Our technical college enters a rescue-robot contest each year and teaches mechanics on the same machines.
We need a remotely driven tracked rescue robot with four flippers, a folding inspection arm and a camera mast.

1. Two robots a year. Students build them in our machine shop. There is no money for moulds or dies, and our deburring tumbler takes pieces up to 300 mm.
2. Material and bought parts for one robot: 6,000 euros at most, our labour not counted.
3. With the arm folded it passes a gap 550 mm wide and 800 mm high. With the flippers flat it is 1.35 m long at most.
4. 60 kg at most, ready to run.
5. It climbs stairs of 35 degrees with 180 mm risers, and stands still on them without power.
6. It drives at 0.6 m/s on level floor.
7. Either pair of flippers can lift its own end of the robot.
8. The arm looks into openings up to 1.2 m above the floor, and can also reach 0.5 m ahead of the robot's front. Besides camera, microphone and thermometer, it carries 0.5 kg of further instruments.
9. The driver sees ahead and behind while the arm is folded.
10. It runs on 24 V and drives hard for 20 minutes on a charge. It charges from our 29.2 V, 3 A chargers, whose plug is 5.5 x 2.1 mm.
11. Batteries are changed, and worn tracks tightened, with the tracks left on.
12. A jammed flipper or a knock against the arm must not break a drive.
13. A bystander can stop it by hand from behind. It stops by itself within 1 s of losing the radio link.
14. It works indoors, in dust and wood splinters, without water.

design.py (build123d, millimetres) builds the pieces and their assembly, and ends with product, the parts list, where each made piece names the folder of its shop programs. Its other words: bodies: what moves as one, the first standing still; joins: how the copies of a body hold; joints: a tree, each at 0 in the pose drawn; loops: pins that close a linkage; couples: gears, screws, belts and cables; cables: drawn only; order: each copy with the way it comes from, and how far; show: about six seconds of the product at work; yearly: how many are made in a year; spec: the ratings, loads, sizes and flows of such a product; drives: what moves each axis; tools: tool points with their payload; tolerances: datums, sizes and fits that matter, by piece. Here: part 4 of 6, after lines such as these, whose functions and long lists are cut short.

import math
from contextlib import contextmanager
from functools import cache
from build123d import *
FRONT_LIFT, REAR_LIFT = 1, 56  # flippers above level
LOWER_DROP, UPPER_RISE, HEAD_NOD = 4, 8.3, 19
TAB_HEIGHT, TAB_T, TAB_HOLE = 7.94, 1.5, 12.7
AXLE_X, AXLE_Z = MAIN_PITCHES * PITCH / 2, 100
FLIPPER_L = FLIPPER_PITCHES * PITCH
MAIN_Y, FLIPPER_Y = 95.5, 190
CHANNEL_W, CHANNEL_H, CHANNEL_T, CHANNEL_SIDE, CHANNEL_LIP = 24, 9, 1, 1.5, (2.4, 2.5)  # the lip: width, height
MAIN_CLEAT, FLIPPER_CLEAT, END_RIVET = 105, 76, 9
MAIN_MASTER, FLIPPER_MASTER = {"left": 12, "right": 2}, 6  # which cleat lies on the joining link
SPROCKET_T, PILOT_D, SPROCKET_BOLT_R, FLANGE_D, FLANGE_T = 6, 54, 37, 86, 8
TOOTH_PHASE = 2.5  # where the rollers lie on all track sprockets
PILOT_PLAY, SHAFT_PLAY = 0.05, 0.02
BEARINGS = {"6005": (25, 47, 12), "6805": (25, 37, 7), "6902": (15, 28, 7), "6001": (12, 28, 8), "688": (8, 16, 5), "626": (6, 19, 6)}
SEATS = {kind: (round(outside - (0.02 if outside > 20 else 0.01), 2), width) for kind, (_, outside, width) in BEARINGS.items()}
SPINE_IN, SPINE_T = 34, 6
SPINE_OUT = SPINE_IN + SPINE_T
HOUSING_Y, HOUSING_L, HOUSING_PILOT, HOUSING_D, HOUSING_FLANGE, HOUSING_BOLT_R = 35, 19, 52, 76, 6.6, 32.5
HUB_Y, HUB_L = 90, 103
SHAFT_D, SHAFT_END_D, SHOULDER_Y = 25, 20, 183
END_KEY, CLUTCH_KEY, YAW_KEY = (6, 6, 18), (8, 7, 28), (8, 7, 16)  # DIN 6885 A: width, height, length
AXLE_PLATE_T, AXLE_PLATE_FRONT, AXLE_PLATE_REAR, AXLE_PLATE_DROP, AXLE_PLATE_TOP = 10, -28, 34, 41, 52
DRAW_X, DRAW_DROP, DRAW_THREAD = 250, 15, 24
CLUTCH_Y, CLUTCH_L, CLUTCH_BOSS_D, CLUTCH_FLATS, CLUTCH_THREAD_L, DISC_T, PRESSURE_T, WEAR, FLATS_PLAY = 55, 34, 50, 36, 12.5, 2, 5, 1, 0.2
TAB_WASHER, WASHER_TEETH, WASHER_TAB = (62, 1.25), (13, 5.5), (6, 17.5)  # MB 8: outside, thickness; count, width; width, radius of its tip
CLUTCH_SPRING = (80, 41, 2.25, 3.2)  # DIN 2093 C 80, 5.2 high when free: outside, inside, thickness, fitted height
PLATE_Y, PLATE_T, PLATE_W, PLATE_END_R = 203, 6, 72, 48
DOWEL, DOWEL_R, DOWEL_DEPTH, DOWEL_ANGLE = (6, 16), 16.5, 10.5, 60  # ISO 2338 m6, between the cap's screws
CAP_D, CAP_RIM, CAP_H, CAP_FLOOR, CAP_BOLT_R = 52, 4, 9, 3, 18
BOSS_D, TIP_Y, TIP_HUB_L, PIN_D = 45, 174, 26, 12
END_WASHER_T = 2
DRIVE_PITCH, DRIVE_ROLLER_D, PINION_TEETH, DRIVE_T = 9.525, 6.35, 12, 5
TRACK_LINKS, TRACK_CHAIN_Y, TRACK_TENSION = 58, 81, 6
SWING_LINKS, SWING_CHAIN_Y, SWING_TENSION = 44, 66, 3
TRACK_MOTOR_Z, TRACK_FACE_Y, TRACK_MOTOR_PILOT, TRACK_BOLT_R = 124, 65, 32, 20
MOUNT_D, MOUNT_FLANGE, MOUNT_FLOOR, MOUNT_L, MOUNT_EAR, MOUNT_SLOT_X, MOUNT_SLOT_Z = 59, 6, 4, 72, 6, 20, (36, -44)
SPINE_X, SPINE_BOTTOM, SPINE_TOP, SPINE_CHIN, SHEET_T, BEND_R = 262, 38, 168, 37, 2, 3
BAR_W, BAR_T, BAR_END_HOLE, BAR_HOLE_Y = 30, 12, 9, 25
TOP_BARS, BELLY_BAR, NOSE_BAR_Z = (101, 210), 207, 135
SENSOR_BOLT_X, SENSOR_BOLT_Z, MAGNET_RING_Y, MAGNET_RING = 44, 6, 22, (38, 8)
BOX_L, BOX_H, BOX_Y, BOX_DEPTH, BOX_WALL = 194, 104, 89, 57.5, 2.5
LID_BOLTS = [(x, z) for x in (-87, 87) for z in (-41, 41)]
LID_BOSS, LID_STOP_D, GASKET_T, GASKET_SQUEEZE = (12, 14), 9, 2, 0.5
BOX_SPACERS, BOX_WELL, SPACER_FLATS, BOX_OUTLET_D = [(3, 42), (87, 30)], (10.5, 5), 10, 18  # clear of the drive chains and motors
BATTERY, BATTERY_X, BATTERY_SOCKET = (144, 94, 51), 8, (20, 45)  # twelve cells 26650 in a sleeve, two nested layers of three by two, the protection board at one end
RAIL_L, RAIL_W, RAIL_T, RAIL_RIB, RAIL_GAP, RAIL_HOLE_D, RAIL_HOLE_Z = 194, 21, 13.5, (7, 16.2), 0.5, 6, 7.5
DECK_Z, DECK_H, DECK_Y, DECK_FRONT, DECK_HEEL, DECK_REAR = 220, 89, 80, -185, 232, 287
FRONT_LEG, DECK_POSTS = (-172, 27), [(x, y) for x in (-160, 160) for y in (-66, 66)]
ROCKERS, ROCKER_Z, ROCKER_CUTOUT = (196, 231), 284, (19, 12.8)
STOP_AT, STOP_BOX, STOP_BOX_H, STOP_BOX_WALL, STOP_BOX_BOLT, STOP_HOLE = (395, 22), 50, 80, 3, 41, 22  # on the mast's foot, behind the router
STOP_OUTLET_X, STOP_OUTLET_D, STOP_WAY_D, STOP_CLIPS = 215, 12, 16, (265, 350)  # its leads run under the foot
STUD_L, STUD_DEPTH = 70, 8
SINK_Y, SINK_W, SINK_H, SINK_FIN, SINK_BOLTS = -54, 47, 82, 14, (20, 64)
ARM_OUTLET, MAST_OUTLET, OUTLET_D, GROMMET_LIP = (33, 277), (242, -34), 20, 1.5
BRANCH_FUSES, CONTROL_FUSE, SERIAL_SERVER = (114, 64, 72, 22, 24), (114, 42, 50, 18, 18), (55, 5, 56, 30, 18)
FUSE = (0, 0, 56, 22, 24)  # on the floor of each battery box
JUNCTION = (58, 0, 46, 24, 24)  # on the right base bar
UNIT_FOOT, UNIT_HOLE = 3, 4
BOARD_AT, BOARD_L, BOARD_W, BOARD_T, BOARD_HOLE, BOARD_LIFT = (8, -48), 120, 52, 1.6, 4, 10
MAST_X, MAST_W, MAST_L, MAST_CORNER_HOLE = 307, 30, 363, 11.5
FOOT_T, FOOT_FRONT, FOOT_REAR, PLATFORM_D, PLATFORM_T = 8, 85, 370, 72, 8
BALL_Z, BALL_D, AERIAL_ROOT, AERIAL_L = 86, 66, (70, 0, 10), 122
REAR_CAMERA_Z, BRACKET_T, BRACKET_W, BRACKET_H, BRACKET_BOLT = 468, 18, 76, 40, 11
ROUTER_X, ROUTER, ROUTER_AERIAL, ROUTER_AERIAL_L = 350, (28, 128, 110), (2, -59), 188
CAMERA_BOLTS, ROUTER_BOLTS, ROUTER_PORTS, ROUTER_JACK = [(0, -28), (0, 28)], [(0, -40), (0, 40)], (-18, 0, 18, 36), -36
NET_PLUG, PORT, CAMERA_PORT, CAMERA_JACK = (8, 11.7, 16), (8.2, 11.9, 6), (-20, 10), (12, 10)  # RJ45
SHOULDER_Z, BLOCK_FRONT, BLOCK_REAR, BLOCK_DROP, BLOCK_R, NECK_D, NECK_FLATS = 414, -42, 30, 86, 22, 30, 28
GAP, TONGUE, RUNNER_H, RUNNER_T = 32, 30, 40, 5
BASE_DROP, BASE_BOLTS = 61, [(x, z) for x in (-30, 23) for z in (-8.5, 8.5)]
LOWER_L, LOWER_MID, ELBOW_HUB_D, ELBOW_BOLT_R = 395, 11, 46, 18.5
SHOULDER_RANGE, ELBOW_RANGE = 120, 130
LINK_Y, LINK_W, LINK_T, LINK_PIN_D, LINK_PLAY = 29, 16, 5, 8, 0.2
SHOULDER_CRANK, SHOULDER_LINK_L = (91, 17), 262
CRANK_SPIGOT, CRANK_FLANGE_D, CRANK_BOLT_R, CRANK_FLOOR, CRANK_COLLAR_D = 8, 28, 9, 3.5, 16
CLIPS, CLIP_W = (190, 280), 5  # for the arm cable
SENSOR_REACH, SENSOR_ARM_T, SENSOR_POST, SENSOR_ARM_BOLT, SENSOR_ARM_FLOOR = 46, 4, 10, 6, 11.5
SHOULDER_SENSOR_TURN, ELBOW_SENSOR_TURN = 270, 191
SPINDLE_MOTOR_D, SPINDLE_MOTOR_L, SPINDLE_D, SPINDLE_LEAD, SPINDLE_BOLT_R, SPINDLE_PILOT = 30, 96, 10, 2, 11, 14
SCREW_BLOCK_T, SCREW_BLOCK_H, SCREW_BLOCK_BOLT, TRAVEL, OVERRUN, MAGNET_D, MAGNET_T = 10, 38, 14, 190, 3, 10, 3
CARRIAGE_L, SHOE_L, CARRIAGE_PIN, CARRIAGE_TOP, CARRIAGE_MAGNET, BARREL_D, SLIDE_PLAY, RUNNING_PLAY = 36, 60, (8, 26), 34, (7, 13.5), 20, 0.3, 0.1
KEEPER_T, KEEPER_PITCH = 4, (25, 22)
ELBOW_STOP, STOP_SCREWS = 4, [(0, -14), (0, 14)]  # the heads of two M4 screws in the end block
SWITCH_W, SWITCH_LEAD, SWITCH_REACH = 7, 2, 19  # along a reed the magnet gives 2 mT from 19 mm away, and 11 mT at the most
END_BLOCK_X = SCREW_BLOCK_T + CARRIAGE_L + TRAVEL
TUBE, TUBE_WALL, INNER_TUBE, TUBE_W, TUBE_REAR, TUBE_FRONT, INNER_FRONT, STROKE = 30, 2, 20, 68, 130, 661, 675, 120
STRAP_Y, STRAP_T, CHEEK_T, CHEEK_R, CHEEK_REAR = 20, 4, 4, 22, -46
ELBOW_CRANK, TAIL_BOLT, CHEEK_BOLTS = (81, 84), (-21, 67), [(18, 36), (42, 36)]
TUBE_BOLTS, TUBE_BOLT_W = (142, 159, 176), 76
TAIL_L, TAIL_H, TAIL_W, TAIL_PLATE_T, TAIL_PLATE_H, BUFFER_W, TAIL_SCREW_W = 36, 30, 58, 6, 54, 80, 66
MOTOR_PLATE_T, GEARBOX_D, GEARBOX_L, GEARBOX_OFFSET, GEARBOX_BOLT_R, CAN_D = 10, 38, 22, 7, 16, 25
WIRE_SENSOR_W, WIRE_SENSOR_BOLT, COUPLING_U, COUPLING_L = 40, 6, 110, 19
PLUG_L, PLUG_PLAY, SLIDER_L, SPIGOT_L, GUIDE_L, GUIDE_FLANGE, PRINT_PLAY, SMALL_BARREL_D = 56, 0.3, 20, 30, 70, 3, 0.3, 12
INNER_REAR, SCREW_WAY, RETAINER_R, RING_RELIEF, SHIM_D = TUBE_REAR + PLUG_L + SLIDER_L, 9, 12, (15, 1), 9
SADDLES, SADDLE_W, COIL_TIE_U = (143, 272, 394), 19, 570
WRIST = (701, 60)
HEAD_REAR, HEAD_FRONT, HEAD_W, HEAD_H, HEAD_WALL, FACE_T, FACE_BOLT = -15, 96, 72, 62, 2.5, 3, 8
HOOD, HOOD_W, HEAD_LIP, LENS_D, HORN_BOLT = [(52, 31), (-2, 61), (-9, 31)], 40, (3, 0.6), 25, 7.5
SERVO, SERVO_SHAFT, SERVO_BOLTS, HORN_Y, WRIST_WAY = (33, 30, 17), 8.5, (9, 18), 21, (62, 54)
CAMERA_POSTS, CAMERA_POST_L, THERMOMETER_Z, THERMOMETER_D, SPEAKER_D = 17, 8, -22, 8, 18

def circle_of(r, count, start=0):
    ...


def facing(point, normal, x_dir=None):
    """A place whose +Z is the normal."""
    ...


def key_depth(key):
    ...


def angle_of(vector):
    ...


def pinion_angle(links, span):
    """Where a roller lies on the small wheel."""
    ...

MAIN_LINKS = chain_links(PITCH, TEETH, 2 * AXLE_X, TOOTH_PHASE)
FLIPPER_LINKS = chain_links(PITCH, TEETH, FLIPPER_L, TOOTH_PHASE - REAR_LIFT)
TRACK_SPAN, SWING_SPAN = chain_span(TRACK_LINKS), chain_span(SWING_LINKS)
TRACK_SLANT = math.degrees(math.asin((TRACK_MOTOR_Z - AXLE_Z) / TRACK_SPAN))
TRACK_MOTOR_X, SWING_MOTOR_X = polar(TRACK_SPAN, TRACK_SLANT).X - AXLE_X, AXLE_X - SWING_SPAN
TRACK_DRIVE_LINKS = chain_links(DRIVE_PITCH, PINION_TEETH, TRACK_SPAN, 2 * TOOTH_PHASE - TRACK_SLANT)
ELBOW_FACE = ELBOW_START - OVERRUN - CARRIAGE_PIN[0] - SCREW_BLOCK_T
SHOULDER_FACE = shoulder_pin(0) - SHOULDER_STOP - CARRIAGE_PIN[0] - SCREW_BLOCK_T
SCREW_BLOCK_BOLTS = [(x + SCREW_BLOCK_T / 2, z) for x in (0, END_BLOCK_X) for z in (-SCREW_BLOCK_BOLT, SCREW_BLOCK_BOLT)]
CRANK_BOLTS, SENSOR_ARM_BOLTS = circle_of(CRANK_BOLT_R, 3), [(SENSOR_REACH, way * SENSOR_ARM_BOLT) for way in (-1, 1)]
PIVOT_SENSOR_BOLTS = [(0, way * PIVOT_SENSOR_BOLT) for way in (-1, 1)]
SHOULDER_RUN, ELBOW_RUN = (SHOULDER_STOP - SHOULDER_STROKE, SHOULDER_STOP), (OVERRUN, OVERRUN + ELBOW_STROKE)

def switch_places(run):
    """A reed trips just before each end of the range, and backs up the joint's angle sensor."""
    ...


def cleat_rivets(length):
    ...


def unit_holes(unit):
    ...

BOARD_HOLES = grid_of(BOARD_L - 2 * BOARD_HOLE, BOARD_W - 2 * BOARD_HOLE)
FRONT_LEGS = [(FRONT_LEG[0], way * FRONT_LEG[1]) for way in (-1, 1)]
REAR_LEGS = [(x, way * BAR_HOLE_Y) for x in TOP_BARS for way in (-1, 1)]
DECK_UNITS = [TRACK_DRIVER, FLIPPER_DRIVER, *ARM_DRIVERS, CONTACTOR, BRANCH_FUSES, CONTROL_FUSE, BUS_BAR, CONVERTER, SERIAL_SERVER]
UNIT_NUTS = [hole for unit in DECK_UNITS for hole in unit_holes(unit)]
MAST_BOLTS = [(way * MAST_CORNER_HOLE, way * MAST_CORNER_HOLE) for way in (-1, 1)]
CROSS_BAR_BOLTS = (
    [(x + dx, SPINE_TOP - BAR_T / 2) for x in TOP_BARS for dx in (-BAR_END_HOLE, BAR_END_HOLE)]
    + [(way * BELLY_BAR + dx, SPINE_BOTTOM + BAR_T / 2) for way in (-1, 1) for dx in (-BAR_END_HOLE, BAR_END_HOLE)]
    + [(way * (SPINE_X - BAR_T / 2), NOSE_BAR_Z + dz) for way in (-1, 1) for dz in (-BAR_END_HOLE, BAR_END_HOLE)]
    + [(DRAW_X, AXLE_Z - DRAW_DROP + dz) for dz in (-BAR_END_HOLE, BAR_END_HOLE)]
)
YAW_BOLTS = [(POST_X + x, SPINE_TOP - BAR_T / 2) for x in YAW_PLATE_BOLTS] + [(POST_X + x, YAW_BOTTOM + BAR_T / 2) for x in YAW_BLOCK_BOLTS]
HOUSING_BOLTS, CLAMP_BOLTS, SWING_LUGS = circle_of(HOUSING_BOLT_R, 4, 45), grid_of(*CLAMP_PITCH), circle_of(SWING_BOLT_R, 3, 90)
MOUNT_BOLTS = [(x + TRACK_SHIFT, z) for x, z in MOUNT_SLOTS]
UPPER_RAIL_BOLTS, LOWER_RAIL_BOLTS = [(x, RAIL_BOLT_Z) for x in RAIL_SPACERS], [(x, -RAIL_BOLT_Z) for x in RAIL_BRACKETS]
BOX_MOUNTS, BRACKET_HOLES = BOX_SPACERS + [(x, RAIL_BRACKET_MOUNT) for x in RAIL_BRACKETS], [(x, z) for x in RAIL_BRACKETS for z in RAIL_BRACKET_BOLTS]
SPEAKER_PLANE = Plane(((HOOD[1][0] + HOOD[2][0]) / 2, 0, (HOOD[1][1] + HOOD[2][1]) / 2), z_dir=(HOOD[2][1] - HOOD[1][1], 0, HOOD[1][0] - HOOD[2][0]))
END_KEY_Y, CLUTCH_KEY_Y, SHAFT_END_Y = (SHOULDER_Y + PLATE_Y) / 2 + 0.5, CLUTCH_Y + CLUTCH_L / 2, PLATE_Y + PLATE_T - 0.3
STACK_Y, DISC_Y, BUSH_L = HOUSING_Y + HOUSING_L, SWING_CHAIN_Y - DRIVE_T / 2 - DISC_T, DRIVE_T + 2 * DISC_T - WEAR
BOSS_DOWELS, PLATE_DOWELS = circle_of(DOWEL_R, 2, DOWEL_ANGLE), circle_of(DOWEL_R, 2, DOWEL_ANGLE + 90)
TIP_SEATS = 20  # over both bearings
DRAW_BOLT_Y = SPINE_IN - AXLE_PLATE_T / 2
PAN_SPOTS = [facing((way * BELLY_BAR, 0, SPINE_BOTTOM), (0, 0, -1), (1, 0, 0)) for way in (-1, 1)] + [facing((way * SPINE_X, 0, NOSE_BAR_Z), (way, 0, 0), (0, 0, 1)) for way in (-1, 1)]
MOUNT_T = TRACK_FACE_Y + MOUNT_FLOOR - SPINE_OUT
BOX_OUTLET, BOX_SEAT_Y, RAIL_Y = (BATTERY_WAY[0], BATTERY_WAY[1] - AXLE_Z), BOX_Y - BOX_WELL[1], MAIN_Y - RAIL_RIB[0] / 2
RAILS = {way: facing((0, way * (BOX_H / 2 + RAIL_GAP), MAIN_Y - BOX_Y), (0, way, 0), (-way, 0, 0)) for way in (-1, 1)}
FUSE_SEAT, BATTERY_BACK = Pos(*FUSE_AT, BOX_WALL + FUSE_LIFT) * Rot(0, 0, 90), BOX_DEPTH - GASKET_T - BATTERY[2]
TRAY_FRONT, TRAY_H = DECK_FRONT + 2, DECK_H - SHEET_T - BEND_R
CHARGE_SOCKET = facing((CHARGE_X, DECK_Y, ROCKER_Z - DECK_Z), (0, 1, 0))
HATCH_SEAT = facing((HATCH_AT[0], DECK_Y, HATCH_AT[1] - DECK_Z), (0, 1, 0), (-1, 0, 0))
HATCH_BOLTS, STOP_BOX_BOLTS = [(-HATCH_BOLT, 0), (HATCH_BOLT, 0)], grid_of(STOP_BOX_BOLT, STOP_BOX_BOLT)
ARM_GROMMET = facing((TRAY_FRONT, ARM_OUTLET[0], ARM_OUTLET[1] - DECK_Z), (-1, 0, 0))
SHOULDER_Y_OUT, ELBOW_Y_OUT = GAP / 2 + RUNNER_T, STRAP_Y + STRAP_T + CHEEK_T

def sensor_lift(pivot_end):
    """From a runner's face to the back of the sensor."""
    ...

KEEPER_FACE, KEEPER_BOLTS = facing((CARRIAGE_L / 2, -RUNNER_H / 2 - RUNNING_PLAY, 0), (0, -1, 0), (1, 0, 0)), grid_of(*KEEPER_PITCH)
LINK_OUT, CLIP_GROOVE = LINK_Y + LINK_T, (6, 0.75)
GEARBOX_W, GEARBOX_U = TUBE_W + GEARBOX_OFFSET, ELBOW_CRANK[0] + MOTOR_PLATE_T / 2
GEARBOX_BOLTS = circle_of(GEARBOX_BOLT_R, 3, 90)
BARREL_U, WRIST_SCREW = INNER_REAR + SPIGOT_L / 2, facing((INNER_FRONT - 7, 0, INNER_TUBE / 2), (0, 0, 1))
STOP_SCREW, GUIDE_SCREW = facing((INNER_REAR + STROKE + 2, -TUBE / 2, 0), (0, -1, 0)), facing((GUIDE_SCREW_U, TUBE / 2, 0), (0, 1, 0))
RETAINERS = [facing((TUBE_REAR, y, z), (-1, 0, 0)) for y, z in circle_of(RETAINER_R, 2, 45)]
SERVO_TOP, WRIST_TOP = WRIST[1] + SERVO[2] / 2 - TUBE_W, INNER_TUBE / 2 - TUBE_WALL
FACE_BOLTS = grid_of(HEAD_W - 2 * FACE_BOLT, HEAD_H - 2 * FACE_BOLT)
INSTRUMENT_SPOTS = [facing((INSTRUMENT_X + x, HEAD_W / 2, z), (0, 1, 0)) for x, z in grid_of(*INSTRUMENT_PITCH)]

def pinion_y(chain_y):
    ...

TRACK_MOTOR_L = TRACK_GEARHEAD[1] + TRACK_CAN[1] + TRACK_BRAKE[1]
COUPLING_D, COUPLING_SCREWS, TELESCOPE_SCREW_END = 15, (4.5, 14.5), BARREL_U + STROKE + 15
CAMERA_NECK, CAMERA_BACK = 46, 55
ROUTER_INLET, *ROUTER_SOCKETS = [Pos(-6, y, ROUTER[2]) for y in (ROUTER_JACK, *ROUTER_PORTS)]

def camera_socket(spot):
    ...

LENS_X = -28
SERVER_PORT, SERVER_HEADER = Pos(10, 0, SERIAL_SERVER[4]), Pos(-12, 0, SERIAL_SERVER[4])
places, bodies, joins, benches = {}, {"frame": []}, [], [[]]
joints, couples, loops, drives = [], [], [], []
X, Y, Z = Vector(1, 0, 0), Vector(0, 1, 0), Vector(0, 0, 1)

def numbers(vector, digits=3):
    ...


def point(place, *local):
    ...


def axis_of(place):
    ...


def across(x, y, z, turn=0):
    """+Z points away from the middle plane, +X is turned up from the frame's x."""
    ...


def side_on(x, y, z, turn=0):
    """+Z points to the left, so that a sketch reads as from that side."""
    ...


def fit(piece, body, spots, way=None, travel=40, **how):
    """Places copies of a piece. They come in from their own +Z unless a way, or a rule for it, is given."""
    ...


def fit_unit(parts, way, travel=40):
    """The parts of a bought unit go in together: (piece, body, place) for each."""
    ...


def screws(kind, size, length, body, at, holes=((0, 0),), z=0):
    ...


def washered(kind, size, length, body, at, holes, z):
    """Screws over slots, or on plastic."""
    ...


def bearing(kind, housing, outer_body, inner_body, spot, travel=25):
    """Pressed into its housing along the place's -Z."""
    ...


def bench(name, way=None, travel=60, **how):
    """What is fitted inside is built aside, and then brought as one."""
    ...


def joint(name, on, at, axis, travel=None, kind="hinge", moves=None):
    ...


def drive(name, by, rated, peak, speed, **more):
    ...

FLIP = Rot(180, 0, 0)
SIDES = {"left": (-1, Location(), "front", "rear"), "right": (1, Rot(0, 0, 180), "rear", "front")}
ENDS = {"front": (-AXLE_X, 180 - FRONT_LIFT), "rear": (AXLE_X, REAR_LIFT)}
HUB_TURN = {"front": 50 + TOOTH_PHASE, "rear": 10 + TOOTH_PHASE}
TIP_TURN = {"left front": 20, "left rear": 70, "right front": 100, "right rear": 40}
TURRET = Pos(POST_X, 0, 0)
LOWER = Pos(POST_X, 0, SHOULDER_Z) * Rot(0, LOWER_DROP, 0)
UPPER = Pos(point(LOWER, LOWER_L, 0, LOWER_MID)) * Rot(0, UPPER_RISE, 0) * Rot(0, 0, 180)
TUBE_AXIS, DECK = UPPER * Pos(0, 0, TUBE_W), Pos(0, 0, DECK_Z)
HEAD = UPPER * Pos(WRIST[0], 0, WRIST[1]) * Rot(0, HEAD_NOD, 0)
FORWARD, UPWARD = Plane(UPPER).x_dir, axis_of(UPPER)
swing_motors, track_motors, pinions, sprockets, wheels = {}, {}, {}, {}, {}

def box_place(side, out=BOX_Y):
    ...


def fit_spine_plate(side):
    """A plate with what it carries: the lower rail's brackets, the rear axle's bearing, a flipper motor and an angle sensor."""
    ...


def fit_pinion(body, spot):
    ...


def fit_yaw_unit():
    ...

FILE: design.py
def fit_spine():
    fit_spine_plate("right")
    bars, draw = [Pos(x, 0, SPINE_TOP) for x in TOP_BARS] + PAN_SPOTS, facing((DRAW_X + BAR_T / 2, 0, AXLE_Z - DRAW_DROP), (1, 0, 0), (0, 0, 1))
    fit("Cross bar", "frame", bars, -Y, 20)
    fit("Draw bar", "frame", draw, -Y, 20)
    with bench("yaw unit", -Y, 90):
        fit_yaw_unit()
    screws("Flat", 5, 16, "frame", side_on(0, SPINE_OUT, 0) * Rot(0, 180, 0), [(-x, z) for x, z in CROSS_BAR_BOLTS + YAW_BOLTS])
    fit_shaft("rear", MAGNET_RING_Y - AXLE_PLATE_T)
    with bench("left wall", -Y, 200):
        fit_spine_plate("left")
    screws("Flat", 5, 16, "frame", side_on(0, -SPINE_OUT, 0), CROSS_BAR_BOLTS + YAW_BOLTS)
    screws("Cap", 5, 35, "frame", draw, [(0, -DRAW_BOLT_Y), (0, DRAW_BOLT_Y)])
    fit_housing("Bearing housing", -AXLE_X, 1, "front flippers", 15)
    screws("Cap", 5, 12, "frame", across(-AXLE_X, SPINE_OUT, AXLE_Z), HOUSING_BOLTS, HOUSING_FLANGE)
    fit_shaft("front", MAGNET_RING_Y)
    fit_housing("Bearing housing", -AXLE_X, -1, "front flippers", 190)
    screws("Cap", 5, 12, "frame", across(-AXLE_X, -SPINE_OUT, AXLE_Z), HOUSING_BOLTS, HOUSING_FLANGE)
    for side, (y, half, _, _) in SIDES.items():
        mount, turn, body = half * side_on(TRACK_MOTOR_X, -SPINE_OUT, TRACK_MOTOR_Z), TRACK_SLANT + pinion_angle(TRACK_DRIVE_LINKS, TRACK_SPAN), f"{side} track motor"
        with bench(f"{side} track drive", y * Y, TRACK_MOTOR_L):
            fit("Motor mount", "frame", mount)
            face = mount * Pos(0, 0, MOUNT_T - MOUNT_FLOOR)
            track_motors[side] = fit_unit([("Track motor", "frame", face), ("Track motor shaft", body, face * Rot(0, 0, turn))], -y * Y, 55)
            screws("Button", 5, 12, "frame", face, circle_of(TRACK_BOLT_R, 4), MOUNT_FLOOR)
            fit_pinion(body, half * side_on(TRACK_MOTOR_X, -pinion_y(TRACK_CHAIN_Y), TRACK_MOTOR_Z, turn))
        washered("Cap", 5, 12, "frame", mount, MOUNT_BOLTS, MOUNT_FLANGE)
        joint(body, "frame", face.position, Y)


def fit_housing(piece, x, y, body, travel):
    spot = across(x, y * HOUSING_Y, AXLE_Z)
    with bench(f"{piece.lower()} {len(places.get(piece, [])) + 1}", y * Y, travel):
        name = fit(piece, "frame", spot)[0]
        bearing("6005", name, "frame", body, spot * Pos(0, 0, HOUSING_L - BEARINGS["6005"][2]))


def key_place(shaft, key, shaft_d, z):
    return shaft * facing((shaft_d / 2 - key_depth(key), 0, z), (1, 0, 0), (0, 0, 1))


def clutch_side(end):
    return next((y, half) for y, half, _, swings in SIDES.values() if swings == end)


def shaft_place(end):
    """+Z points to the clutch."""
    (x, lift), y = ENDS[end], clutch_side(end)[0]
    return across(x, y, AXLE_Z, lift + 90) * Pos(0, 0, -1)


def fit_shaft(end, magnet_y):
    shaft, body = shaft_place(end), f"{end} flippers"
    with bench(f"{end} shaft", -Y, 260):
        name = fit("Flipper shaft", body, shaft)[0]
        joins.append([fit("Magnet ring", body, shaft * FLIP * Pos(0, 0, magnet_y), travel=205)[0], name, "glue"])


def fit_clutch(end):
    """A flipper shaft's spacer, clutch and chain."""
    x, (y, half), shaft, body = ENDS[end][0], clutch_side(end), shaft_place(end), f"{end} flippers"
    fit("Shaft spacer", body, shaft * FLIP * Pos(0, 0, STACK_Y), travel=160)
    fit("Clutch key", body, key_place(shaft, CLUTCH_KEY, SHAFT_D, CLUTCH_KEY_Y), travel=8)
    with bench(f"{end} clutch", y * Y, 160):
        pressure_y = SWING_CHAIN_Y + DRIVE_T / 2 + DISC_T
        hub = fit("Clutch hub", body, shaft * Pos(0, 0, CLUTCH_Y))[0]
        joins.append([fit("Clutch bush", body, shaft * Pos(0, 0, DISC_Y), travel=30)[0], hub, "press"])
        fit("Friction disc", body, shaft * Pos(0, 0, DISC_Y), travel=30)
        sprockets[end] = fit("Drive sprocket", body, side_on(x, y * SWING_CHAIN_Y, AXLE_Z), y * Y, 30)[0]
        fit("Friction disc", body, shaft * Pos(0, 0, pressure_y - DISC_T), travel=25)
        fit("Pressure plate", body, shaft * Pos(0, 0, pressure_y), travel=25)
        fit("Disc springs", body, shaft * Pos(0, 0, pressure_y + PRESSURE_T), travel=15)
        lock = shaft * Pos(0, 0, pressure_y + PRESSURE_T + CLUTCH_SPRING[3])
        fit("Tab washer", body, lock, travel=14)
        fit("Ring nut", body, lock * Pos(0, 0, TAB_WASHER[1]), travel=12)
    # The chain has sintered bushes and runs dry, so that no oil reaches the discs
    chain = fit("Flipper drive chain", "frame", half * side_on(AXLE_X, -SWING_CHAIN_Y, AXLE_Z, 180), in_place="wound")[0]
    up = FRONT_LIFT if end == "front" else REAR_LIFT
    # Either pair has this range alone; the controller keeps both from standing past 90 degrees together
    joint(body, "frame", (x, 0, AXLE_Z), Y if end == "front" else -Y, [-90 - up, 120 - up])
    couples.append({"follows": f"{end} flipper motor", "drive": body, "between": [pinions[f"{end} flipper motor"], sprockets[end]], "belt": chain})
    drive(body, swing_motors[end], 78, 110, 24, brake=True)  # 27 N m at 12 rpm, through 12:36; the driver's current limit sets the peak; the brake is the worm


def fit_hub(side, end):
    (y, _, driven, _), x, body, shaft = SIDES[side], ENDS[end][0], f"{side} {end} hub", f"{end} flippers"
    at, width, bolts = lambda out: across(x, y * out, AXLE_Z, HUB_TURN[end]), BEARINGS["6005"][2], circle_of(SPROCKET_BOLT_R, 3)
    with bench(body, y * Y, 150):
        hub = fit("Corner hub", body, at(HUB_Y))[0]
        bearing("6005", hub, body, shaft, at(HUB_Y + width) * FLIP)
        fit("Hub spacer", shaft, at(HUB_Y + width), travel=100)
        bearing("6005", hub, body, shaft, at(SHOULDER_Y - width))
        wheels[f"{side} {end} root"] = fit("Flipper sprocket", body, at(FLIPPER_Y - SPROCKET_T / 2), travel=10)[0]
        screws("Button", 5, 12, body, at(FLIPPER_Y + SPROCKET_T / 2), bolts)
        wheels[f"{side} {end}"] = fit("Main sprocket", body, at(MAIN_Y - SPROCKET_T / 2), -y * Y, 20)[0]
        if end == driven:
            fit("Sprocket carrier", body, at(TRACK_CHAIN_Y - DRIVE_T / 2), -y * Y, 15)
            sprockets[side] = fit("Drive sprocket", body, side_on(x, y * TRACK_CHAIN_Y, AXLE_Z, HUB_TURN[end] + TOOTH_PHASE), -y * Y, 10)[0]
            screws("Cap", 5, 30, body, at(TRACK_CHAIN_Y - DRIVE_T / 2) * FLIP, bolts)
        else:
            screws("Button", 5, 12, body, at(MAIN_Y - SPROCKET_T / 2) * FLIP, bolts)
    joint(f"{side} track" if end == driven else body, shaft, (x, y * MAIN_Y, AXLE_Z), -Y, moves=body)


def fit_rails(side):
    """They hang on the spine, so that the battery box slides out between them with the track on."""
    wall = box_place(side, SPINE_OUT)
    screws("Set", 5, 16, "frame", wall, BOX_SPACERS + UPPER_RAIL_BOLTS, 16 - SPINE_T)
    fit("Box spacer", "frame", [wall * Pos(hole) for hole in BOX_SPACERS], travel=50)
    fit("Rail spacer", "frame", [wall * Pos(hole) for hole in UPPER_RAIL_BOLTS], travel=50)
    fit("Cable tube", "frame", wall * Pos(BOX_OUTLET), travel=50)
    fit("Guide rail", "frame", [box_place(side) * rail for rail in RAILS.values()], axis_of(wall), 30)
    washered("Cap", 5, 35, "frame", box_place(side, RAIL_Y), UPPER_RAIL_BOLTS + LOWER_RAIL_BOLTS, RAIL_W)


def fit_battery_box(side):
    y, box, middle = SIDES[side][0], box_place(side), BATTERY_BACK + BATTERY[2] / 2
    with bench(f"{side} battery box", y * Y, 80):
        tub = fit("Battery box", "frame", box)[0]
        inserts = fit("Insert M4", "frame", [box * Pos(*hole, BOX_DEPTH) for hole in LID_BOLTS], travel=10)
        inserts += fit("Insert M3", "frame", [box * FUSE_SEAT * Pos(hole) for hole in unit_holes(FUSE)], travel=60)
        joins.extend([bush, tub, "press"] for bush in inserts)
        fit("Tube grommet", "frame", box * Pos(*BOX_OUTLET, BOX_WALL), in_place="opened")
        fit_electric("Fuse holder", "frame", box * FUSE_SEAT, FUSE)
        pads = fit("Battery pad", "frame", box * Pos(BATTERY_X, 0, BOX_WALL), travel=60)
        pads += fit("Battery liner", "frame", [box * facing((BATTERY_X, way * (BOX_H / 2 - BOX_WALL), middle), (0, -way, 0), (1, 0, 0)) for way in (-1, 1)], y * Y, 60)
        joins.extend([pad, tub, "glue"] for pad in pads)
    screws("Button", 5, 12, "frame", box_place(side, BOX_SEAT_Y), BOX_MOUNTS, BOX_WALL)
    fit("Battery", "frame", box * Pos(BATTERY_X, 0, BATTERY_BACK), travel=70)
    with bench(f"{side} battery lid", y * Y, 20):
        lid = fit("Battery lid", "frame", box * Pos(0, 0, BOX_DEPTH))[0]
        joins.append([fit("Lid gasket", "frame", box * Pos(0, 0, BOX_DEPTH - GASKET_T), -y * Y, 10)[0], lid, "glue"])
    screws("Button", 4, 10, "frame", box, LID_BOLTS, BOX_DEPTH + SHEET_T)


def fit_hose(kind, body, cleat, channel, holes):
    hose = fit(f"{kind} hose", body, cleat * Pos(0, CHANNEL_T), Plane(cleat).y_dir, CHANNEL_H + 1)[0]
    rivets = fit("End rivet", body, [cleat * facing((0, 0, z), (0, -1, 0)) for z in holes[::3]], travel=8)
    joins.extend([rivet, piece, "stake"] for rivet in rivets for piece in (channel, hose))


def fit_track(kind, body, loop, side_way, joining_link):
    """A chain with a channel and a hose on every outer link."""
    # The cleats are riveted to the open chain on the bench. A joining link with tabs closes it on the robot, and the master cleat is screwed to that link.
    links, length = (MAIN_LINKS, MAIN_CLEAT) if kind == "Main" else (FLIPPER_LINKS, FLIPPER_CLEAT)
    cleats, holes = [loop * link * Pos(0, TAB_HEIGHT) for link in links[::2]], cleat_rivets(length)
    master, under_tabs = cleats.pop(joining_link), [facing((0, -TAB_T, z), (0, -1, 0)) for z in holes[1:3]]
    chain = fit(f"{kind} chain", body, loop, in_place="wound")[0]
    channels = fit(f"{kind} channel", body, cleats, side_way, length)
    # The tab rivets are squeezed in the open channel; the hose is laid in over them, and its blind rivets are set from outside it
    fit("Tab rivet", body, [cleat * spot for cleat in cleats for spot in under_tabs], travel=8)
    for cleat, channel in zip(cleats, channels):
        fit_hose(kind, body, cleat, channel, holes)
    with bench(f"master cleat of {chain.lower()}", Plane(master).y_dir, 25):
        channel = fit(f"{kind} master channel", body, master)[0]
        joins.extend([clinched, channel, "press"] for clinched in fit("Clinch nut M3", body, [master * facing((0, CHANNEL_T, z), (0, 1, 0)) for z in holes[1:3]], travel=CHANNEL_H + 1))
        fit_hose(kind, body, master, channel, holes)
    fit("Button screw M3x6", body, [master * spot for spot in under_tabs], path=[numbers(Plane(master).y_dir * -20), numbers(side_way * 1.5 * length)])
    return chain


def fit_main_track(side):
    y, half, driven, idle = SIDES[side]
    chain = fit("Track drive chain", "frame", half * side_on(-AXLE_X, -TRACK_CHAIN_Y, AXLE_Z, TRACK_SLANT), in_place="wound")[0]
    couples.append({"follows": f"{side} track motor", "drive": f"{side} track", "between": [pinions[f"{side} track motor"], sprockets[side]], "belt": chain})
    fit_rails(side)
    chain = fit_track("Main", "frame", side_on(-AXLE_X, y * MAIN_Y, AXLE_Z), y * Y, MAIN_MASTER[side])
    fit_battery_box(side)
    couples.append({"follows": f"{side} {idle} hub", "drive": f"{side} track", "between": [wheels[f"{side} {idle}"], wheels[f"{side} {driven}"]], "belt": chain})
    drive(f"{side} track", track_motors[side], 20, 38, 600, brake=True, **{"with": f"{driven} flippers"})


def fit_flipper(side, end):
    (y, _, driven, _), (x, lift), shaft, body, tip_body = SIDES[side], ENDS[end], shaft_place(end), f"{end} flippers", f"{side} {end} tip"
    root, width = lambda out, turn=0: across(x, y * out, AXLE_Z, lift + turn), BEARINGS["6001"][2]
    tip = lambda out: root(out) * Pos(FLIPPER_L, 0)
    wheel = lambda out: across(*tip(out).position, TIP_TURN[f"{side} {end}"] + TOOTH_PHASE)
    for turned in (shaft, shaft * Rot(0, 0, 180)):
        fit("End key", body, key_place(turned, END_KEY, SHAFT_END_D, y * axis_of(shaft).Y * END_KEY_Y), path=[numbers(Plane(turned).x_dir * 4), numbers(y * Y * 30)])
    with bench(f"{side} {end} boss", y * Y, 30):
        boss = fit("Flipper boss", body, root(SHOULDER_Y, 90))[0]
        joins.extend([pin, boss, "press"] for pin in fit("Dowel", body, [root(PLATE_Y - DOWEL_DEPTH, 90) * Pos(hole) for hole in BOSS_DOWELS], travel=DOWEL_DEPTH + 1))
    with bench(f"{side} {end} flipper", y * Y, 30):
        fit("Flipper plate", body, root(PLATE_Y))
        fit("Tip axle", body, tip(TIP_Y), -y * Y, 10)
        fit("Hub cap", body, tip(PLATE_Y + PLATE_T), travel=10)
        screws("Cap", 5, 16, body, tip(PLATE_Y + PLATE_T), circle_of(CAP_BOLT_R, 3), CAP_FLOOR)
        screws("Flat", 6, 30, body, tip(PLATE_Y + PLATE_T + CAP_H))
        with bench(tip_body, -y * Y, 30):
            hub = fit("Tip hub", tip_body, wheel(TIP_Y))[0]
            bearing("6001", hub, tip_body, body, tip(TIP_Y + TIP_SEATS - width))
            fit("Tip spacer", body, tip(TIP_Y + width), -y * Y, 15)
            bearing("6001", hub, tip_body, body, tip(TIP_Y + width) * FLIP)
            sprocket = fit("Flipper sprocket", tip_body, wheel(FLIPPER_Y - SPROCKET_T / 2), -y * Y, 22)[0]
            screws("Button", 5, 12, tip_body, wheel(FLIPPER_Y - SPROCKET_T / 2) * FLIP, circle_of(SPROCKET_BOLT_R, 3))
        fit("End washer", body, tip(TIP_Y) * FLIP, travel=5)
        screws("Button", 6, 12, body, tip(TIP_Y) * FLIP, z=END_WASHER_T)
    fit("Hub cap" if end == "front" else "Rear hub cap", body, root(PLATE_Y + PLATE_T), travel=10)
    screws("Cap", 5, 16, body, root(PLATE_Y + PLATE_T), circle_of(CAP_BOLT_R, 3 if end == "front" else 6), CAP_FLOOR)
    screws("Flat", 6, 25, body, root(PLATE_Y + PLATE_T + CAP_H))
    loop = side_on(x, y * FLIPPER_Y, AXLE_Z, lift)
    chain = fit_track("Flipper", body, loop * FLIP if end == "front" else loop, y * Y, FLIPPER_MASTER)
    joint(tip_body, body, tip(FLIPPER_Y).position, -Y)
    couples.append({"follows": tip_body, "drive": f"{side} track" if end == driven else f"{side} {end} hub", "between": [sprocket, wheels[f"{side} {end} root"]], "belt": chain})


def fit_electric(piece, body, spot, size):
    fit(piece, body, spot * Pos(*size[:2]), travel=20)
    screws("Cap", 3, 8, body, spot, unit_holes(size), UNIT_FOOT)


def fit_camera(name, base, pan, tilt, lean):
    ball = base * Pos(0, 0, BALL_Z) * Rot(0, tilt, 0)
    yoke_body, ball_body = f"{name} camera yoke", f"{name} camera ball"
    parts = fit_unit([("Camera base", "frame", base), ("Camera yoke", yoke_body, base), ("Camera ball", ball_body, ball),
                      ("Camera lens", ball_body, ball * facing((LENS_X, 0, 0), (-1, 0, 0))), ("Camera aerial", "frame", base * Pos(AERIAL_ROOT) * Rot(0, lean, 0))], axis_of(base), 20)
    joint(f"{name} camera pan", "frame", point(base, 0, 0, CAMERA_NECK), axis_of(base), [-pan, pan], moves=yoke_body)
    joint(f"{name} camera tilt", yoke_body, ball.position, Plane(base).y_dir, [-10 - tilt, 90 - tilt], moves=ball_body)
    drive(f"{name} camera pan", parts, 0.03, 0.05, 30)
    drive(f"{name} camera tilt", parts[1:], 0.03, 0.05, 30)


TOP_CAMERA = Pos(MAST_X, 0, DECK_Z + MAST_L + PLATFORM_T)
BRACKET = facing((MAST_X + MAST_W / 2, 0, REAR_CAMERA_Z), (1, 0, 0), (0, 0, 1))
REAR_CAMERA, FLOOR = BRACKET * Pos(0, 0, BRACKET_T), DECK * Pos(0, 0, SHEET_T)
ROUTER_AT, SERVER_AT = DECK * Pos(ROUTER_X, 0), FLOOR * Pos(SERIAL_SERVER[:2])


def fit_mast():
    foot = DECK * Pos(0, 0, -FOOT_T)
    with bench("mast", Z, 10):
        mast = fit("Mast", "frame", DECK * Pos(MAST_X, 0))[0]
        for x in (-BRACKET_BOLT, BRACKET_BOLT):
            fit("Slot nut", "frame", BRACKET * Pos(x, 0, -2), Z, 145)
        fit("Camera bracket", "frame", BRACKET, travel=10)
        screws("Flat", 6, 25, "frame", BRACKET, [(-BRACKET_BOLT, 0), (BRACKET_BOLT, 0)], BRACKET_T)
        fit_camera("rear", REAR_CAMERA, 150, 20, -10)
        screws("Cap", 4, 25, "frame", BRACKET * FLIP, CAMERA_BOLTS)
        fit("Camera platform", "frame", TOP_CAMERA * Pos(0, 0, -PLATFORM_T), travel=10)
        screws("Flat", 8, 20, "frame", TOP_CAMERA)
        fit_camera("top", TOP_CAMERA, 150, 0, 6)
        screws("Button", 4, 16, "frame", TOP_CAMERA * FLIP, CAMERA_BOLTS, PLATFORM_T)
    screws("Cap", 8, 20, "frame", foot * Pos(MAST_X, 0) * FLIP)
    screws("Cap", 4, 16, "frame", foot * Pos(MAST_X, 0) * FLIP, [(x, -y) for x, y in MAST_BOLTS])
    fit_unit([("Router", "frame", ROUTER_AT), ("Router aerial", "frame", ROUTER_AT * Pos(*ROUTER_AERIAL, ROUTER[2] + 4.2) * Rot(0, -3.5, 0))], X, 130)
    screws("Button", 4, 16, "frame", ROUTER_AT * FLIP, ROUTER_BOLTS, FOOT_T)
    fit("Network plug", "frame", [ROUTER_AT * socket for socket in ROUTER_SOCKETS] + [base * camera_socket(CAMERA_PORT) for base in (TOP_CAMERA, REAR_CAMERA)], travel=10)
    fit("Power plug", "frame", ROUTER_AT * ROUTER_INLET, travel=12)
    fit("Camera power plug", "frame", [base * camera_socket(CAMERA_JACK) for base in (TOP_CAMERA, REAR_CAMERA)], travel=12)
    joins.extend([tie, mast, "tie"] for tie in fit("Cable tie", "frame", [Pos(MAST_X, 0, z) for z in (343, 366, 442)], in_place="tied"))


def fit_stop_box():
    box, button = DECK * Pos(STOP_AT), DECK * Pos(*STOP_AT, STOP_BOX_H)
    with bench("stop box", X, 60):
        fit("Stop box", "frame", box)
        fit("Stop button", "frame", button, travel=40)
        fit("Stop button nut", "frame", button * Pos(0, 0, -STOP_BOX_WALL) * FLIP, travel=STOP_BOX_H)
    fit("Long tapping screw", "frame", [box * Pos(*hole, -FOOT_T) * FLIP for hole in STOP_BOX_BOLTS], travel=17)

def fit_deck():
    fit("Belly pan", "frame", Location(), -Z, 140)
    for spot in PAN_SPOTS:
        screws("Button", 5, 10, "frame", spot, [(0, -BAR_HOLE_Y), (0, BAR_HOLE_Y)], SHEET_T)
    fit("Spine cover", "frame", Pos(0, 0, SPINE_TOP), travel=30)
    # All grommets are folded and spring open in their holes
    fit("Floor grommet", "frame", Pos(0, 0, SPINE_TOP + SHEET_T), in_place="opened")
    # Studs locate the legs, the mast's foot and the deck
    fit("Deck stud", "frame", [Pos(x, y, SPINE_TOP - STUD_DEPTH + STUD_L) for x, y in FRONT_LEGS + REAR_LEGS], travel=15)
    fit("Front leg", "frame", [Pos(x, y, SPINE_TOP) for x, y in FRONT_LEGS], travel=STUD_L)
    fit("Rear leg", "frame", [Pos(x, y, SPINE_TOP + SHEET_T) for x, y in REAR_LEGS], travel=STUD_L)
    with bench("mast foot", Z, 25):
        under = DECK * Pos(0, 0, -FOOT_T)
        foot = fit("Mast foot", "frame", under)[0]
        joins.extend([clip, foot, "glue"] for clip in fit("Cable clip", "frame", [under * Pos(x, STOP_AT[1]) * FLIP for x in STOP_CLIPS], travel=10))
    with bench("deck", Z, 135):
        tray = fit("Deck tray", "frame", DECK)[0]
        lifts = fit("Board standoff", "frame", [DECK * Pos(BOARD_AT) * Pos(x, y) for x, y in BOARD_HOLES], -Z, 12)
        nuts = fit("Clinch nut M3", "frame", [DECK * Pos(x, y) * FLIP for x, y in UNIT_NUTS], travel=5)
        joins.extend([fastener, tray, "press"] for fastener in lifts + nuts)
        sink = DECK * facing((TRAY_FRONT, SINK_Y, SHEET_T), (0, 0, 1), (0, 1, 0))
        fit("Heat sink", "frame", sink, -X, 10)
        for z in SINK_BOLTS:
            screws("Cap", 3, 6, "frame", sink * facing((0, -SHEET_T, z), (0, -1, 0)))
        fit("Floor grommet", "frame", FLOOR, in_place="opened")
        fit("Box grommet", "frame", FLOOR * Pos(STOP_OUTLET_X, 0), in_place="opened")
        fit("Outlet grommet", "frame", DECK * ARM_GROMMET, in_place="opened")
        fit("Deck post", "frame", [FLOOR * Pos(x, y) for x, y in DECK_POSTS], travel=90)
        screws("Button", 5, 10, "frame", DECK * FLIP, DECK_POSTS)
    fit("Nut M5", "frame", [FLOOR * Pos(x, y) for x, y in FRONT_LEGS + REAR_LEGS], travel=12)
    for piece, size in zip(["Track driver", "Flipper driver", "Arm driver", "Arm driver", "Contactor", "Branch fuses", "Control fuse holder", "Bus bar", "Converter", "Serial server"], DECK_UNITS):
        fit_electric(piece, "frame", FLOOR, size)
    fit("Network plug", "frame", SERVER_AT * SERVER_PORT, travel=10)
    board = DECK * Pos(*BOARD_AT, BOARD_LIFT)
    fit("Controller board", "frame", board, travel=20)
    screws("Cap", 3, 6, "frame", board, BOARD_HOLES, BOARD_T)
    # The cover lifts off after four screws, with the arm driven or pushed 90 degrees aside; the leads to its switches and to the mast have plugs
    with bench("deck lid", Z, 95):
        cover, top = fit("Deck cover", "frame", DECK)[0], DECK * Pos(0, 0, DECK_H)
        switches = fit("Rocker switch", "frame", [side_on(x, -DECK_Y, ROCKER_Z) for x in ROCKERS], travel=20)
        joins.extend([switch, cover, "press"] for switch in switches)  # they snap in by barbs of their own
        fit("Charge socket", "frame", DECK * CHARGE_SOCKET, travel=20)
        fit("Socket nut", "frame", DECK * CHARGE_SOCKET * Pos(0, 0, -SHEET_T) * FLIP, travel=15)
        fit("Outlet grommet", "frame", top * Pos(MAST_OUTLET), in_place="opened")
        hatch = DECK * HATCH_SEAT
        joins.extend([clinched, cover, "press"] for clinched in fit("Clinch nut M4", "frame", [hatch * Pos(x, y, -SHEET_T) * FLIP for x, y in HATCH_BOLTS], travel=5))
    screws("Button", 5, 10, "frame", top, DECK_POSTS)
    fit("Deck hatch", "frame", hatch, travel=30)
    screws("Button", 4, 8, "frame", hatch, HATCH_BOLTS, SHEET_T)


SHOULDER_DRIVE = TURRET * Pos(SHOULDER_FACE, 0, SHOULDER_Z - BASE_DROP) * FLIP
ELBOW_DRIVE = LOWER * Pos(ELBOW_FACE, 0, LOWER_MID)


def fit_screw_drive(name, body, frame, run, stop=0):
    """Motor, spindle, carriage and end bearing; the carriage stands `run` from the motor block, and is stopped `stop` short of the end block."""
    along, start = frame * facing((0, 0, 0), (1, 0, 0), (0, 1, 0)), SCREW_BLOCK_T + run
    way, screw_body, slide = axis_of(along), f"{name} screw", f"{name} carriage"
    fit("Motor block", body, along)
    motor = fit_unit([("Spindle motor", body, along), ("Spindle", screw_body, along)], -way, END_BLOCK_X + 12)
    screws("Flat", 3, 16, body, along, circle_of(SPINDLE_BOLT_R, 4, 45), SCREW_BLOCK_T)
    with bench(slide, way, END_BLOCK_X + 12):
        fit("Carriage", slide, frame * side_on(start, 0, 0))
        barrel = fit("Spindle nut", slide, frame * side_on(start + CARRIAGE_L / 2, 0, 0), travel=35)[0]
        pocket = frame * across(start + CARRIAGE_MAGNET[0], math.copysign(GAP / 2 - SLIDE_PLAY, Plane(frame).y_dir.Y), CARRIAGE_MAGNET[1])
        fit("Magnet", slide, pocket, travel=18)
        screws("Flat", 3, 10, slide, pocket)
        under = frame * side_on(start, 0, 0) * KEEPER_FACE
        fit("Keeper", slide, under, travel=10)
        screws("Flat", 4, 16, slide, under, KEEPER_BOLTS, KEEPER_T)
    with bench(f"{name} end bearing", way, 15):
        block = fit("End block", body, along * Pos(0, 0, END_BLOCK_X))[0]
        bearing("688", block, body, screw_body, along * Pos(0, 0, END_BLOCK_X + 1 + BEARINGS["688"][2]) * FLIP)
        if stop:
            screws("Cap", stop, 8, body, along * Pos(0, 0, END_BLOCK_X) * FLIP, STOP_SCREWS)
    joint(screw_body, body, along.position, way)
    joint(slide, body, point(along, 0, 0, start), way, [-run, TRAVEL - stop - run], "slide")
    couples.append({"follows": screw_body, "drive": slide, "ratio": -360 / SPINDLE_LEAD, "between": [motor[1], barrel]})
    return motor


def close_screw_drive(body, frame, runner, run):
    """The screws through both runners, and two switches, stuck on where they trip."""
    for y in (-1, 1):
        screws("Button", 4, 12, body, frame * across(0, y * SHOULDER_Y_OUT, 0), SCREW_BLOCK_BOLTS)
    far = math.copysign(SHOULDER_Y_OUT, Plane(frame).y_dir.Y)
    sensors = fit("Limit switch", body, [frame * across(x, far, SWITCH_W) for x in switch_places(run)], travel=10)
    joins.extend([sensor, runner, "glue"] for sensor in sensors)


def fit_pivot_bearings(housing, outer_body, inner_body, axis):
    floor = TONGUE / 2 - BEARINGS["6001"][2]
    bearing("6001", housing, outer_body, inner_body, axis * Pos(0, 0, floor))
    fit("Pivot spacer", inner_body, axis * Pos(0, 0, -floor), -axis_of(axis), 30)
    bearing("6001", housing, outer_body, inner_body, axis * FLIP * Pos(0, 0, floor))


def fit_pivot_pin(piece, body, axis, half):
    fit(piece, body, axis, travel=2 * half + 2)
    for end in (axis * Pos(0, 0, half), axis * FLIP * Pos(0, 0, half)):
        fit("End washer", body, end, travel=5)
        if end.position.Y > 0:
            fit("Magnet screw", body, end * Pos(0, 0, END_WASHER_T), travel=13)
        else:
            screws("Cap", 6, 12, body, end, z=END_WASHER_T)


SHOULDER_SENSOR = TURRET * across(0, SHOULDER_Y_OUT, SHOULDER_Z, SHOULDER_SENSOR_TURN)
ELBOW_SENSOR = LOWER * across(LOWER_L, SHOULDER_Y_OUT, LOWER_MID, ELBOW_SENSOR_TURN)


def fit_pivot_sensor(name, body, spot, pivot_end):
    """It gives the joint's true angle at once, also after a stop or a restart."""
    lift = sensor_lift(pivot_end)
    with bench(f"{name} sensor", Y, 20):
        fit(f"{name.title()} sensor arm", body, spot)
        fit("Pivot angle sensor", body, spot * Pos(0, 0, lift), -Y, 10)
        screws("Cap", 3, 8, body, spot, PIVOT_SENSOR_BOLTS, lift + SENSOR_ARM_T)
    screws("Cap", 3, 16, body, spot, SENSOR_ARM_BOLTS, SENSOR_ARM_FLOOR)


def fit_links(name, body, frame, pin, crank, foot, screw_length):
    """Two links from the carriage's pin to bushes on the limb that they move; pin and crank are (x, z) in the frame."""
    links, turn = f"{name} links", angle_of(crank - pin)
    fit("Carriage pin", links, frame * side_on(pin.X, 0, pin.Y), travel=70)
    for y in (-1, 1):
        bush, out = frame * across(crank.X, y * foot, crank.Y), LINK_OUT + LINK_PLAY - foot
        fit(f"{name.title()} link", links, frame * side_on(pin.X, y * (LINK_Y + LINK_T / 2), pin.Y, turn), axis_of(bush), 12)
        fit("Washer M5", body, bush * Pos(0, 0, out), travel=5)
        screws("Button", 5, screw_length, body, bush, z=out + 1)
        clip = frame * across(pin.X, y * (LINK_OUT + 0.12), pin.Y)
        fit("E-clip", links, clip, -Plane(clip).x_dir, 12)
    joint(links, body, point(frame, crank.X, 0, crank.Y), Y, [-150, 150])
    loops.append({"between": [links, f"{name} carriage"], "at": numbers(point(frame, pin.X, 0, pin.Y)), "axis": numbers(Y)})


def fit_turret():
    axis = TURRET * side_on(0, 0, SHOULDER_Z)
    block = fit("Shoulder block", "turret", axis)[0]
    outside, width = SEATS["6001"]
    fit("Shoulder sleeve", "turret", axis * Pos(0, 0, width - TONGUE / 2), travel=25)
    screws("Set", 4, 8, "turret", TURRET * Pos(0, 0, SHOULDER_Z + (outside - PILOT_PLAY) / 2 + 8))
    fit_pivot_bearings(block, "turret", "lower link", axis)
    with bench("shoulder drive", X, 20):
        motor = fit_screw_drive("shoulder", "turret", SHOULDER_DRIVE, SHOULDER_RUN[1])
    for y in (-1, 1):
        spot = TURRET * across(0, y * GAP / 2, SHOULDER_Z - BASE_DROP)
        bar = fit("Right base bar" if y > 0 else "Base bar", "turret", spot, travel=20)[0]
        screws("Flat", 5, 16, "turret", spot, BASE_BOLTS, RUNNER_T)
    close_screw_drive("turret", SHOULDER_DRIVE, bar, SHOULDER_RUN)
    fit_electric("Junction box", "turret", spot * Pos(0, 0, RUNNER_T), JUNCTION)
    # The carriage meets the motor block 1.2 mm past the range, near 122 degrees: the right link would touch the angle sensor near 125
    # The controller raises the shoulder first, and opens the elbow before the shoulder passes 90 degrees, or the head would meet the spine
    joint("shoulder", "turret", axis.position, -Y, [0, SHOULDER_RANGE], moves="lower link")
    # 1500 N, 2000 at the peak, less a quarter for the carriage's friction, on the shortest arm, 31 mm; the speed is the mean of the range
    drive("shoulder", motor, 35, 46, 15, brake=True)  # the brake is the screw, which locks itself


def fit_lower_link():
    elbow = LOWER * side_on(LOWER_L, 0, LOWER_MID)
    hub = fit("Elbow hub", "lower link", elbow)[0]
    fit_pivot_bearings(hub, "lower link", "upper link", elbow)
    with bench("elbow drive", -Plane(LOWER).x_dir, 20):
        motor = fit_screw_drive("elbow", "lower link", ELBOW_DRIVE, ELBOW_RUN[0], ELBOW_STOP)
    for y in (-1, 1):
        with bench(f"lower link plate {(y + 3) // 2}", y * Y, 20):
            plate = fit("Lower link plate", "lower link", LOWER * side_on(0, y * (GAP + RUNNER_T) / 2, 0))[0]
            joins.append([fit("Shoulder shim", "lower link", LOWER * across(0, y * GAP / 2, 0), -y * Y, 8)[0], plate, "press"])
        crank = LOWER * across(SHOULDER_CRANK[0], y * SHOULDER_Y_OUT, SHOULDER_CRANK[1])
        fit("Shoulder bush", "lower link", crank, travel=10)
        screws("Cap", 4, 8, "lower link", crank, CRANK_BOLTS, CRANK_FLOOR)
        screws("Button", 4, 12, "lower link", LOWER * across(LOWER_L, y * SHOULDER_Y_OUT, LOWER_MID), circle_of(ELBOW_BOLT_R, 3))
    close_screw_drive("lower link", ELBOW_DRIVE, plate, ELBOW_RUN)
    joins.extend([clip, plate, "glue"] for clip in fit("Cable clip", "lower link", [LOWER * across(x, SHOULDER_Y_OUT, CLIP_W) for x in CLIPS], travel=10))
    # The carriage meets its stop 1.2 mm past the range, near 135 degrees: the links would touch the pivot's washers at 147, and reach dead centre at 151
    joint("elbow", "lower link", elbow.position, Y, [0, ELBOW_RANGE], moves="upper link")
    joints[-1]["after"] = {"shoulder": 90}
    drive("elbow", motor, 19, 26, 17, brake=True)  # the same force, less a fifth, on 16 mm; the brake is the screw


def along_tube(u, w=TUBE_W):
    """+Z forward, +X across, +Y up."""
    return UPPER * facing((u, 0, w), (1, 0, 0), (0, 1, 0))


def fit_telescope():
    tube = fit("Outer tube", "upper link", TUBE_AXIS)[0]
    # Clinched over a mandrel in the tube; like those in the deck, they hold by the metal that flows into their shanks
    joins.extend([clinched, tube, "press"] for clinched in fit("Clinch nut M4", "upper link", [TUBE_AXIS * STOP_SCREW, TUBE_AXIS * GUIDE_SCREW], travel=5))
    with bench("telescope screw", -FORWARD, TELESCOPE_SCREW_END - TUBE_REAR + 5):
        plug = fit("Tube plug", "upper link", TUBE_AXIS)[0]
        inner = bearing("626", plug, "upper link", "telescope screw", along_tube(TUBE_REAR + BEARINGS["626"][2]) * FLIP)
        screw = fit("Telescope screw", "telescope screw", along_tube(0), travel=75)[0]
        joins.append([inner, screw, "press"])
        for spot in RETAINERS:
            fit("Washer M3", "upper link", TUBE_AXIS * spot, travel=5)
            screws("Button", 3, 6, "upper link", TUBE_AXIS * spot, z=0.5)
    with bench("inner tube", FORWARD, TUBE_FRONT - INNER_REAR + SLIDER_L + 5):
        fit("Inner tube", "inner tube", TUBE_AXIS)
        fit("Slider", "inner tube", TUBE_AXIS, -FORWARD, SPIGOT_L + 5)
        barrel = fit("Telescope nut", "inner tube", UPPER * side_on(BARREL_U, 0, TUBE_W), travel=25)[0]
        fit("Front guide", "upper link", TUBE_AXIS, FORWARD, GUIDE_L + 20)
        fit("Wrist", "inner tube", TUBE_AXIS * Pos(INNER_FRONT, 0), FORWARD, SPIGOT_L + 5)
        screws("Button", 3, 10, "inner tube", TUBE_AXIS * WRIST_SCREW)
    for spot in (STOP_SCREW, GUIDE_SCREW):
        screws("Button", 4, 6, "upper link", TUBE_AXIS * spot, z=2)
    # The inner ring is held between the screw's shoulder and, through a shim, the coupling
    fit("Coupling shim", "telescope screw", along_tube(COUPLING_U + COUPLING_L), -FORWARD, 15)
    fit("Coupling", "telescope screw", along_tube(COUPLING_U), -FORWARD, 15)
    with bench("telescope motor", -FORWARD, 15):
        plate, back = along_tube(ELBOW_CRANK[0], 0), along_tube(GEARBOX_U - MOTOR_PLATE_T, 0) * Rot(0, 180, 0)
        fit("Motor plate", "upper link", plate)
        motor = fit_unit([("Telescope motor", "upper link", along_tube(GEARBOX_U, GEARBOX_W)), ("Telescope motor shaft", "telescope screw", along_tube(GEARBOX_U + GEARBOX_L))], FORWARD, 55)
        screws("Cap", 3, 16, "upper link", back * Pos(0, GEARBOX_W), GEARBOX_BOLTS)
        fit("Wire sensor", "upper link", along_tube(GEARBOX_U, WIRE_SENSOR_W), -UPWARD, 40)
        screws("Cap", 3, 16, "upper link", back, [(-WIRE_SENSOR_BOLT, WIRE_SENSOR_W), (WIRE_SENSOR_BOLT, WIRE_SENSOR_W)])
    for z in COUPLING_SCREWS:
        screws("Set", 3, 5, "telescope screw", along_tube(COUPLING_U) * facing((2.5 + 5, 0, z), (1, 0, 0)))
    joint("telescope screw", "upper link", along_tube(TUBE_REAR).position, FORWARD)
    joint("telescope", "upper link", along_tube(INNER_REAR).position, FORWARD, [0, STROKE], "slide", "inner tube")
    couples.append({"follows": "telescope screw", "drive": "telescope", "ratio": -360 / SPINDLE_LEAD, "between": [screw, barrel]})
    drive("telescope", motor, 100, 200, 20, brake=True)  # 0.1 N m at 600 rpm on Tr8x2; the brake is the screw
    return tube


def fit_upper_link():
    tube = fit_telescope()
    fit("Tail block", "upper link", UPPER, -FORWARD, 20)
    for y, cheek_piece in ((1, "Left cheek"), (-1, "Right cheek")):
        out = y * Plane(UPPER).y_dir
        face = lambda holes, offset: [UPPER * across(u, y * offset, w) for u, w in holes]
        fit("Packer", "upper link", UPPER * side_on(0, y * (TUBE / 2 + STRAP_Y) / 2, 0), out, 10)
        with bench(cheek_piece.lower(), out, 15):
            fit(cheek_piece, "upper link", UPPER * across(0, y * (STRAP_Y + STRAP_T), 0))
            fit("Strap", "upper link", UPPER * side_on(0, y * (STRAP_Y + STRAP_T / 2), 0), -out, 10)
            fit("Button screw M4x8", "upper link", [spot * FLIP for spot in face(CHEEK_BOLTS, STRAP_Y)], travel=9)
        fit("Button screw M4x20", "upper link", face([(u, TUBE_BOLT_W) for u in TUBE_BOLTS], STRAP_Y + STRAP_T), travel=21)
        fit("Flat screw M5x20", "upper link", face([TAIL_BOLT], ELBOW_Y_OUT), travel=21)
    fit("Tail plate", "upper link", along_tube(CHEEK_REAR - TAIL_PLATE_T, 0), -FORWARD, 10)
    tail = along_tube(CHEEK_REAR - TAIL_PLATE_T, 0) * Rot(0, 180, 0)
    screws("Button", 5, 16, "upper link", tail, [(0, TAIL_SCREW_W)])
    fit("Buffer", "upper link", tail * Pos(0, BUFFER_W), travel=20)
    for piece in ("Tube tape", "Cable tape"):
        joins.append([wrap := fit(piece, "upper link", TUBE_AXIS, in_place="wound")[0], tube, "glue"])
    joins.extend([strip, tube, "glue"] for strip in fit("Tape saddle", "upper link", [TUBE_AXIS * Pos(u, 0) for u in SADDLES], travel=15))
    joins.append([fit("Coil tie", "upper link", TUBE_AXIS * Pos(COIL_TIE_U, 0), in_place="tied")[0], wrap, "tie"])


def fit_head():
    wrist, face = UPPER * Pos(WRIST[0], 0, WRIST[1]), HEAD * facing((HEAD_FRONT, 0, 0), (1, 0, 0), (0, 1, 0))
    motor = fit_unit([("Head servo", "inner tube", wrist), ("Head servo horn", "head", HEAD * side_on(0, 0, 0))], -UPWARD, 25)
    screws("Button", 3, 12, "inner tube", wrist, [(u, 0) for u in SERVO_BOLTS], TUBE_W + WRIST_TOP - WRIST[1])
    with bench("sensor head", axis_of(face), 50):
        box = fit("Head box", "head", HEAD)[0]
        joins.extend([bush, box, "press"] for bush in fit("Insert M4", "head", [HEAD * spot for spot in INSTRUMENT_SPOTS], travel=10))
        joins.append([fit("Speaker", "head", HEAD * Location(SPEAKER_PLANE), travel=8)[0], box, "glue"])
        with bench("head face", axis_of(face), 20):
            plate = fit("Head face", "head", face)[0]
            fit("Head camera", "head", face, -axis_of(face), 20)
            fit("Tapping screw", "head", [face * Pos(x, 0, -CAMERA_POST_L - BOARD_T) * FLIP for x in (-CAMERA_POSTS, CAMERA_POSTS)], travel=11)
            joins.append([fit("Thermometer", "head", face * Pos(0, THERMOMETER_Z) * FLIP, travel=8)[0], plate, "glue"])
        fit("Tapping screw", "head", [face * Pos(x, y, FACE_T) for x, y in FACE_BOLTS], travel=11)
    for y in (-1, 1):
        screws("Cap", 4, 20, "head", HEAD * across(0, y * HEAD_W / 2, 0), [(0, -HORN_BOLT), (0, HORN_BOLT)])
    joint("head tilt", "inner tube", HEAD.position, Y, [HEAD_NOD - 90, 45], moves="head")  # from square to the tube until the roof nears it
    drive("head tilt", motor, 1, 1.6, 60)
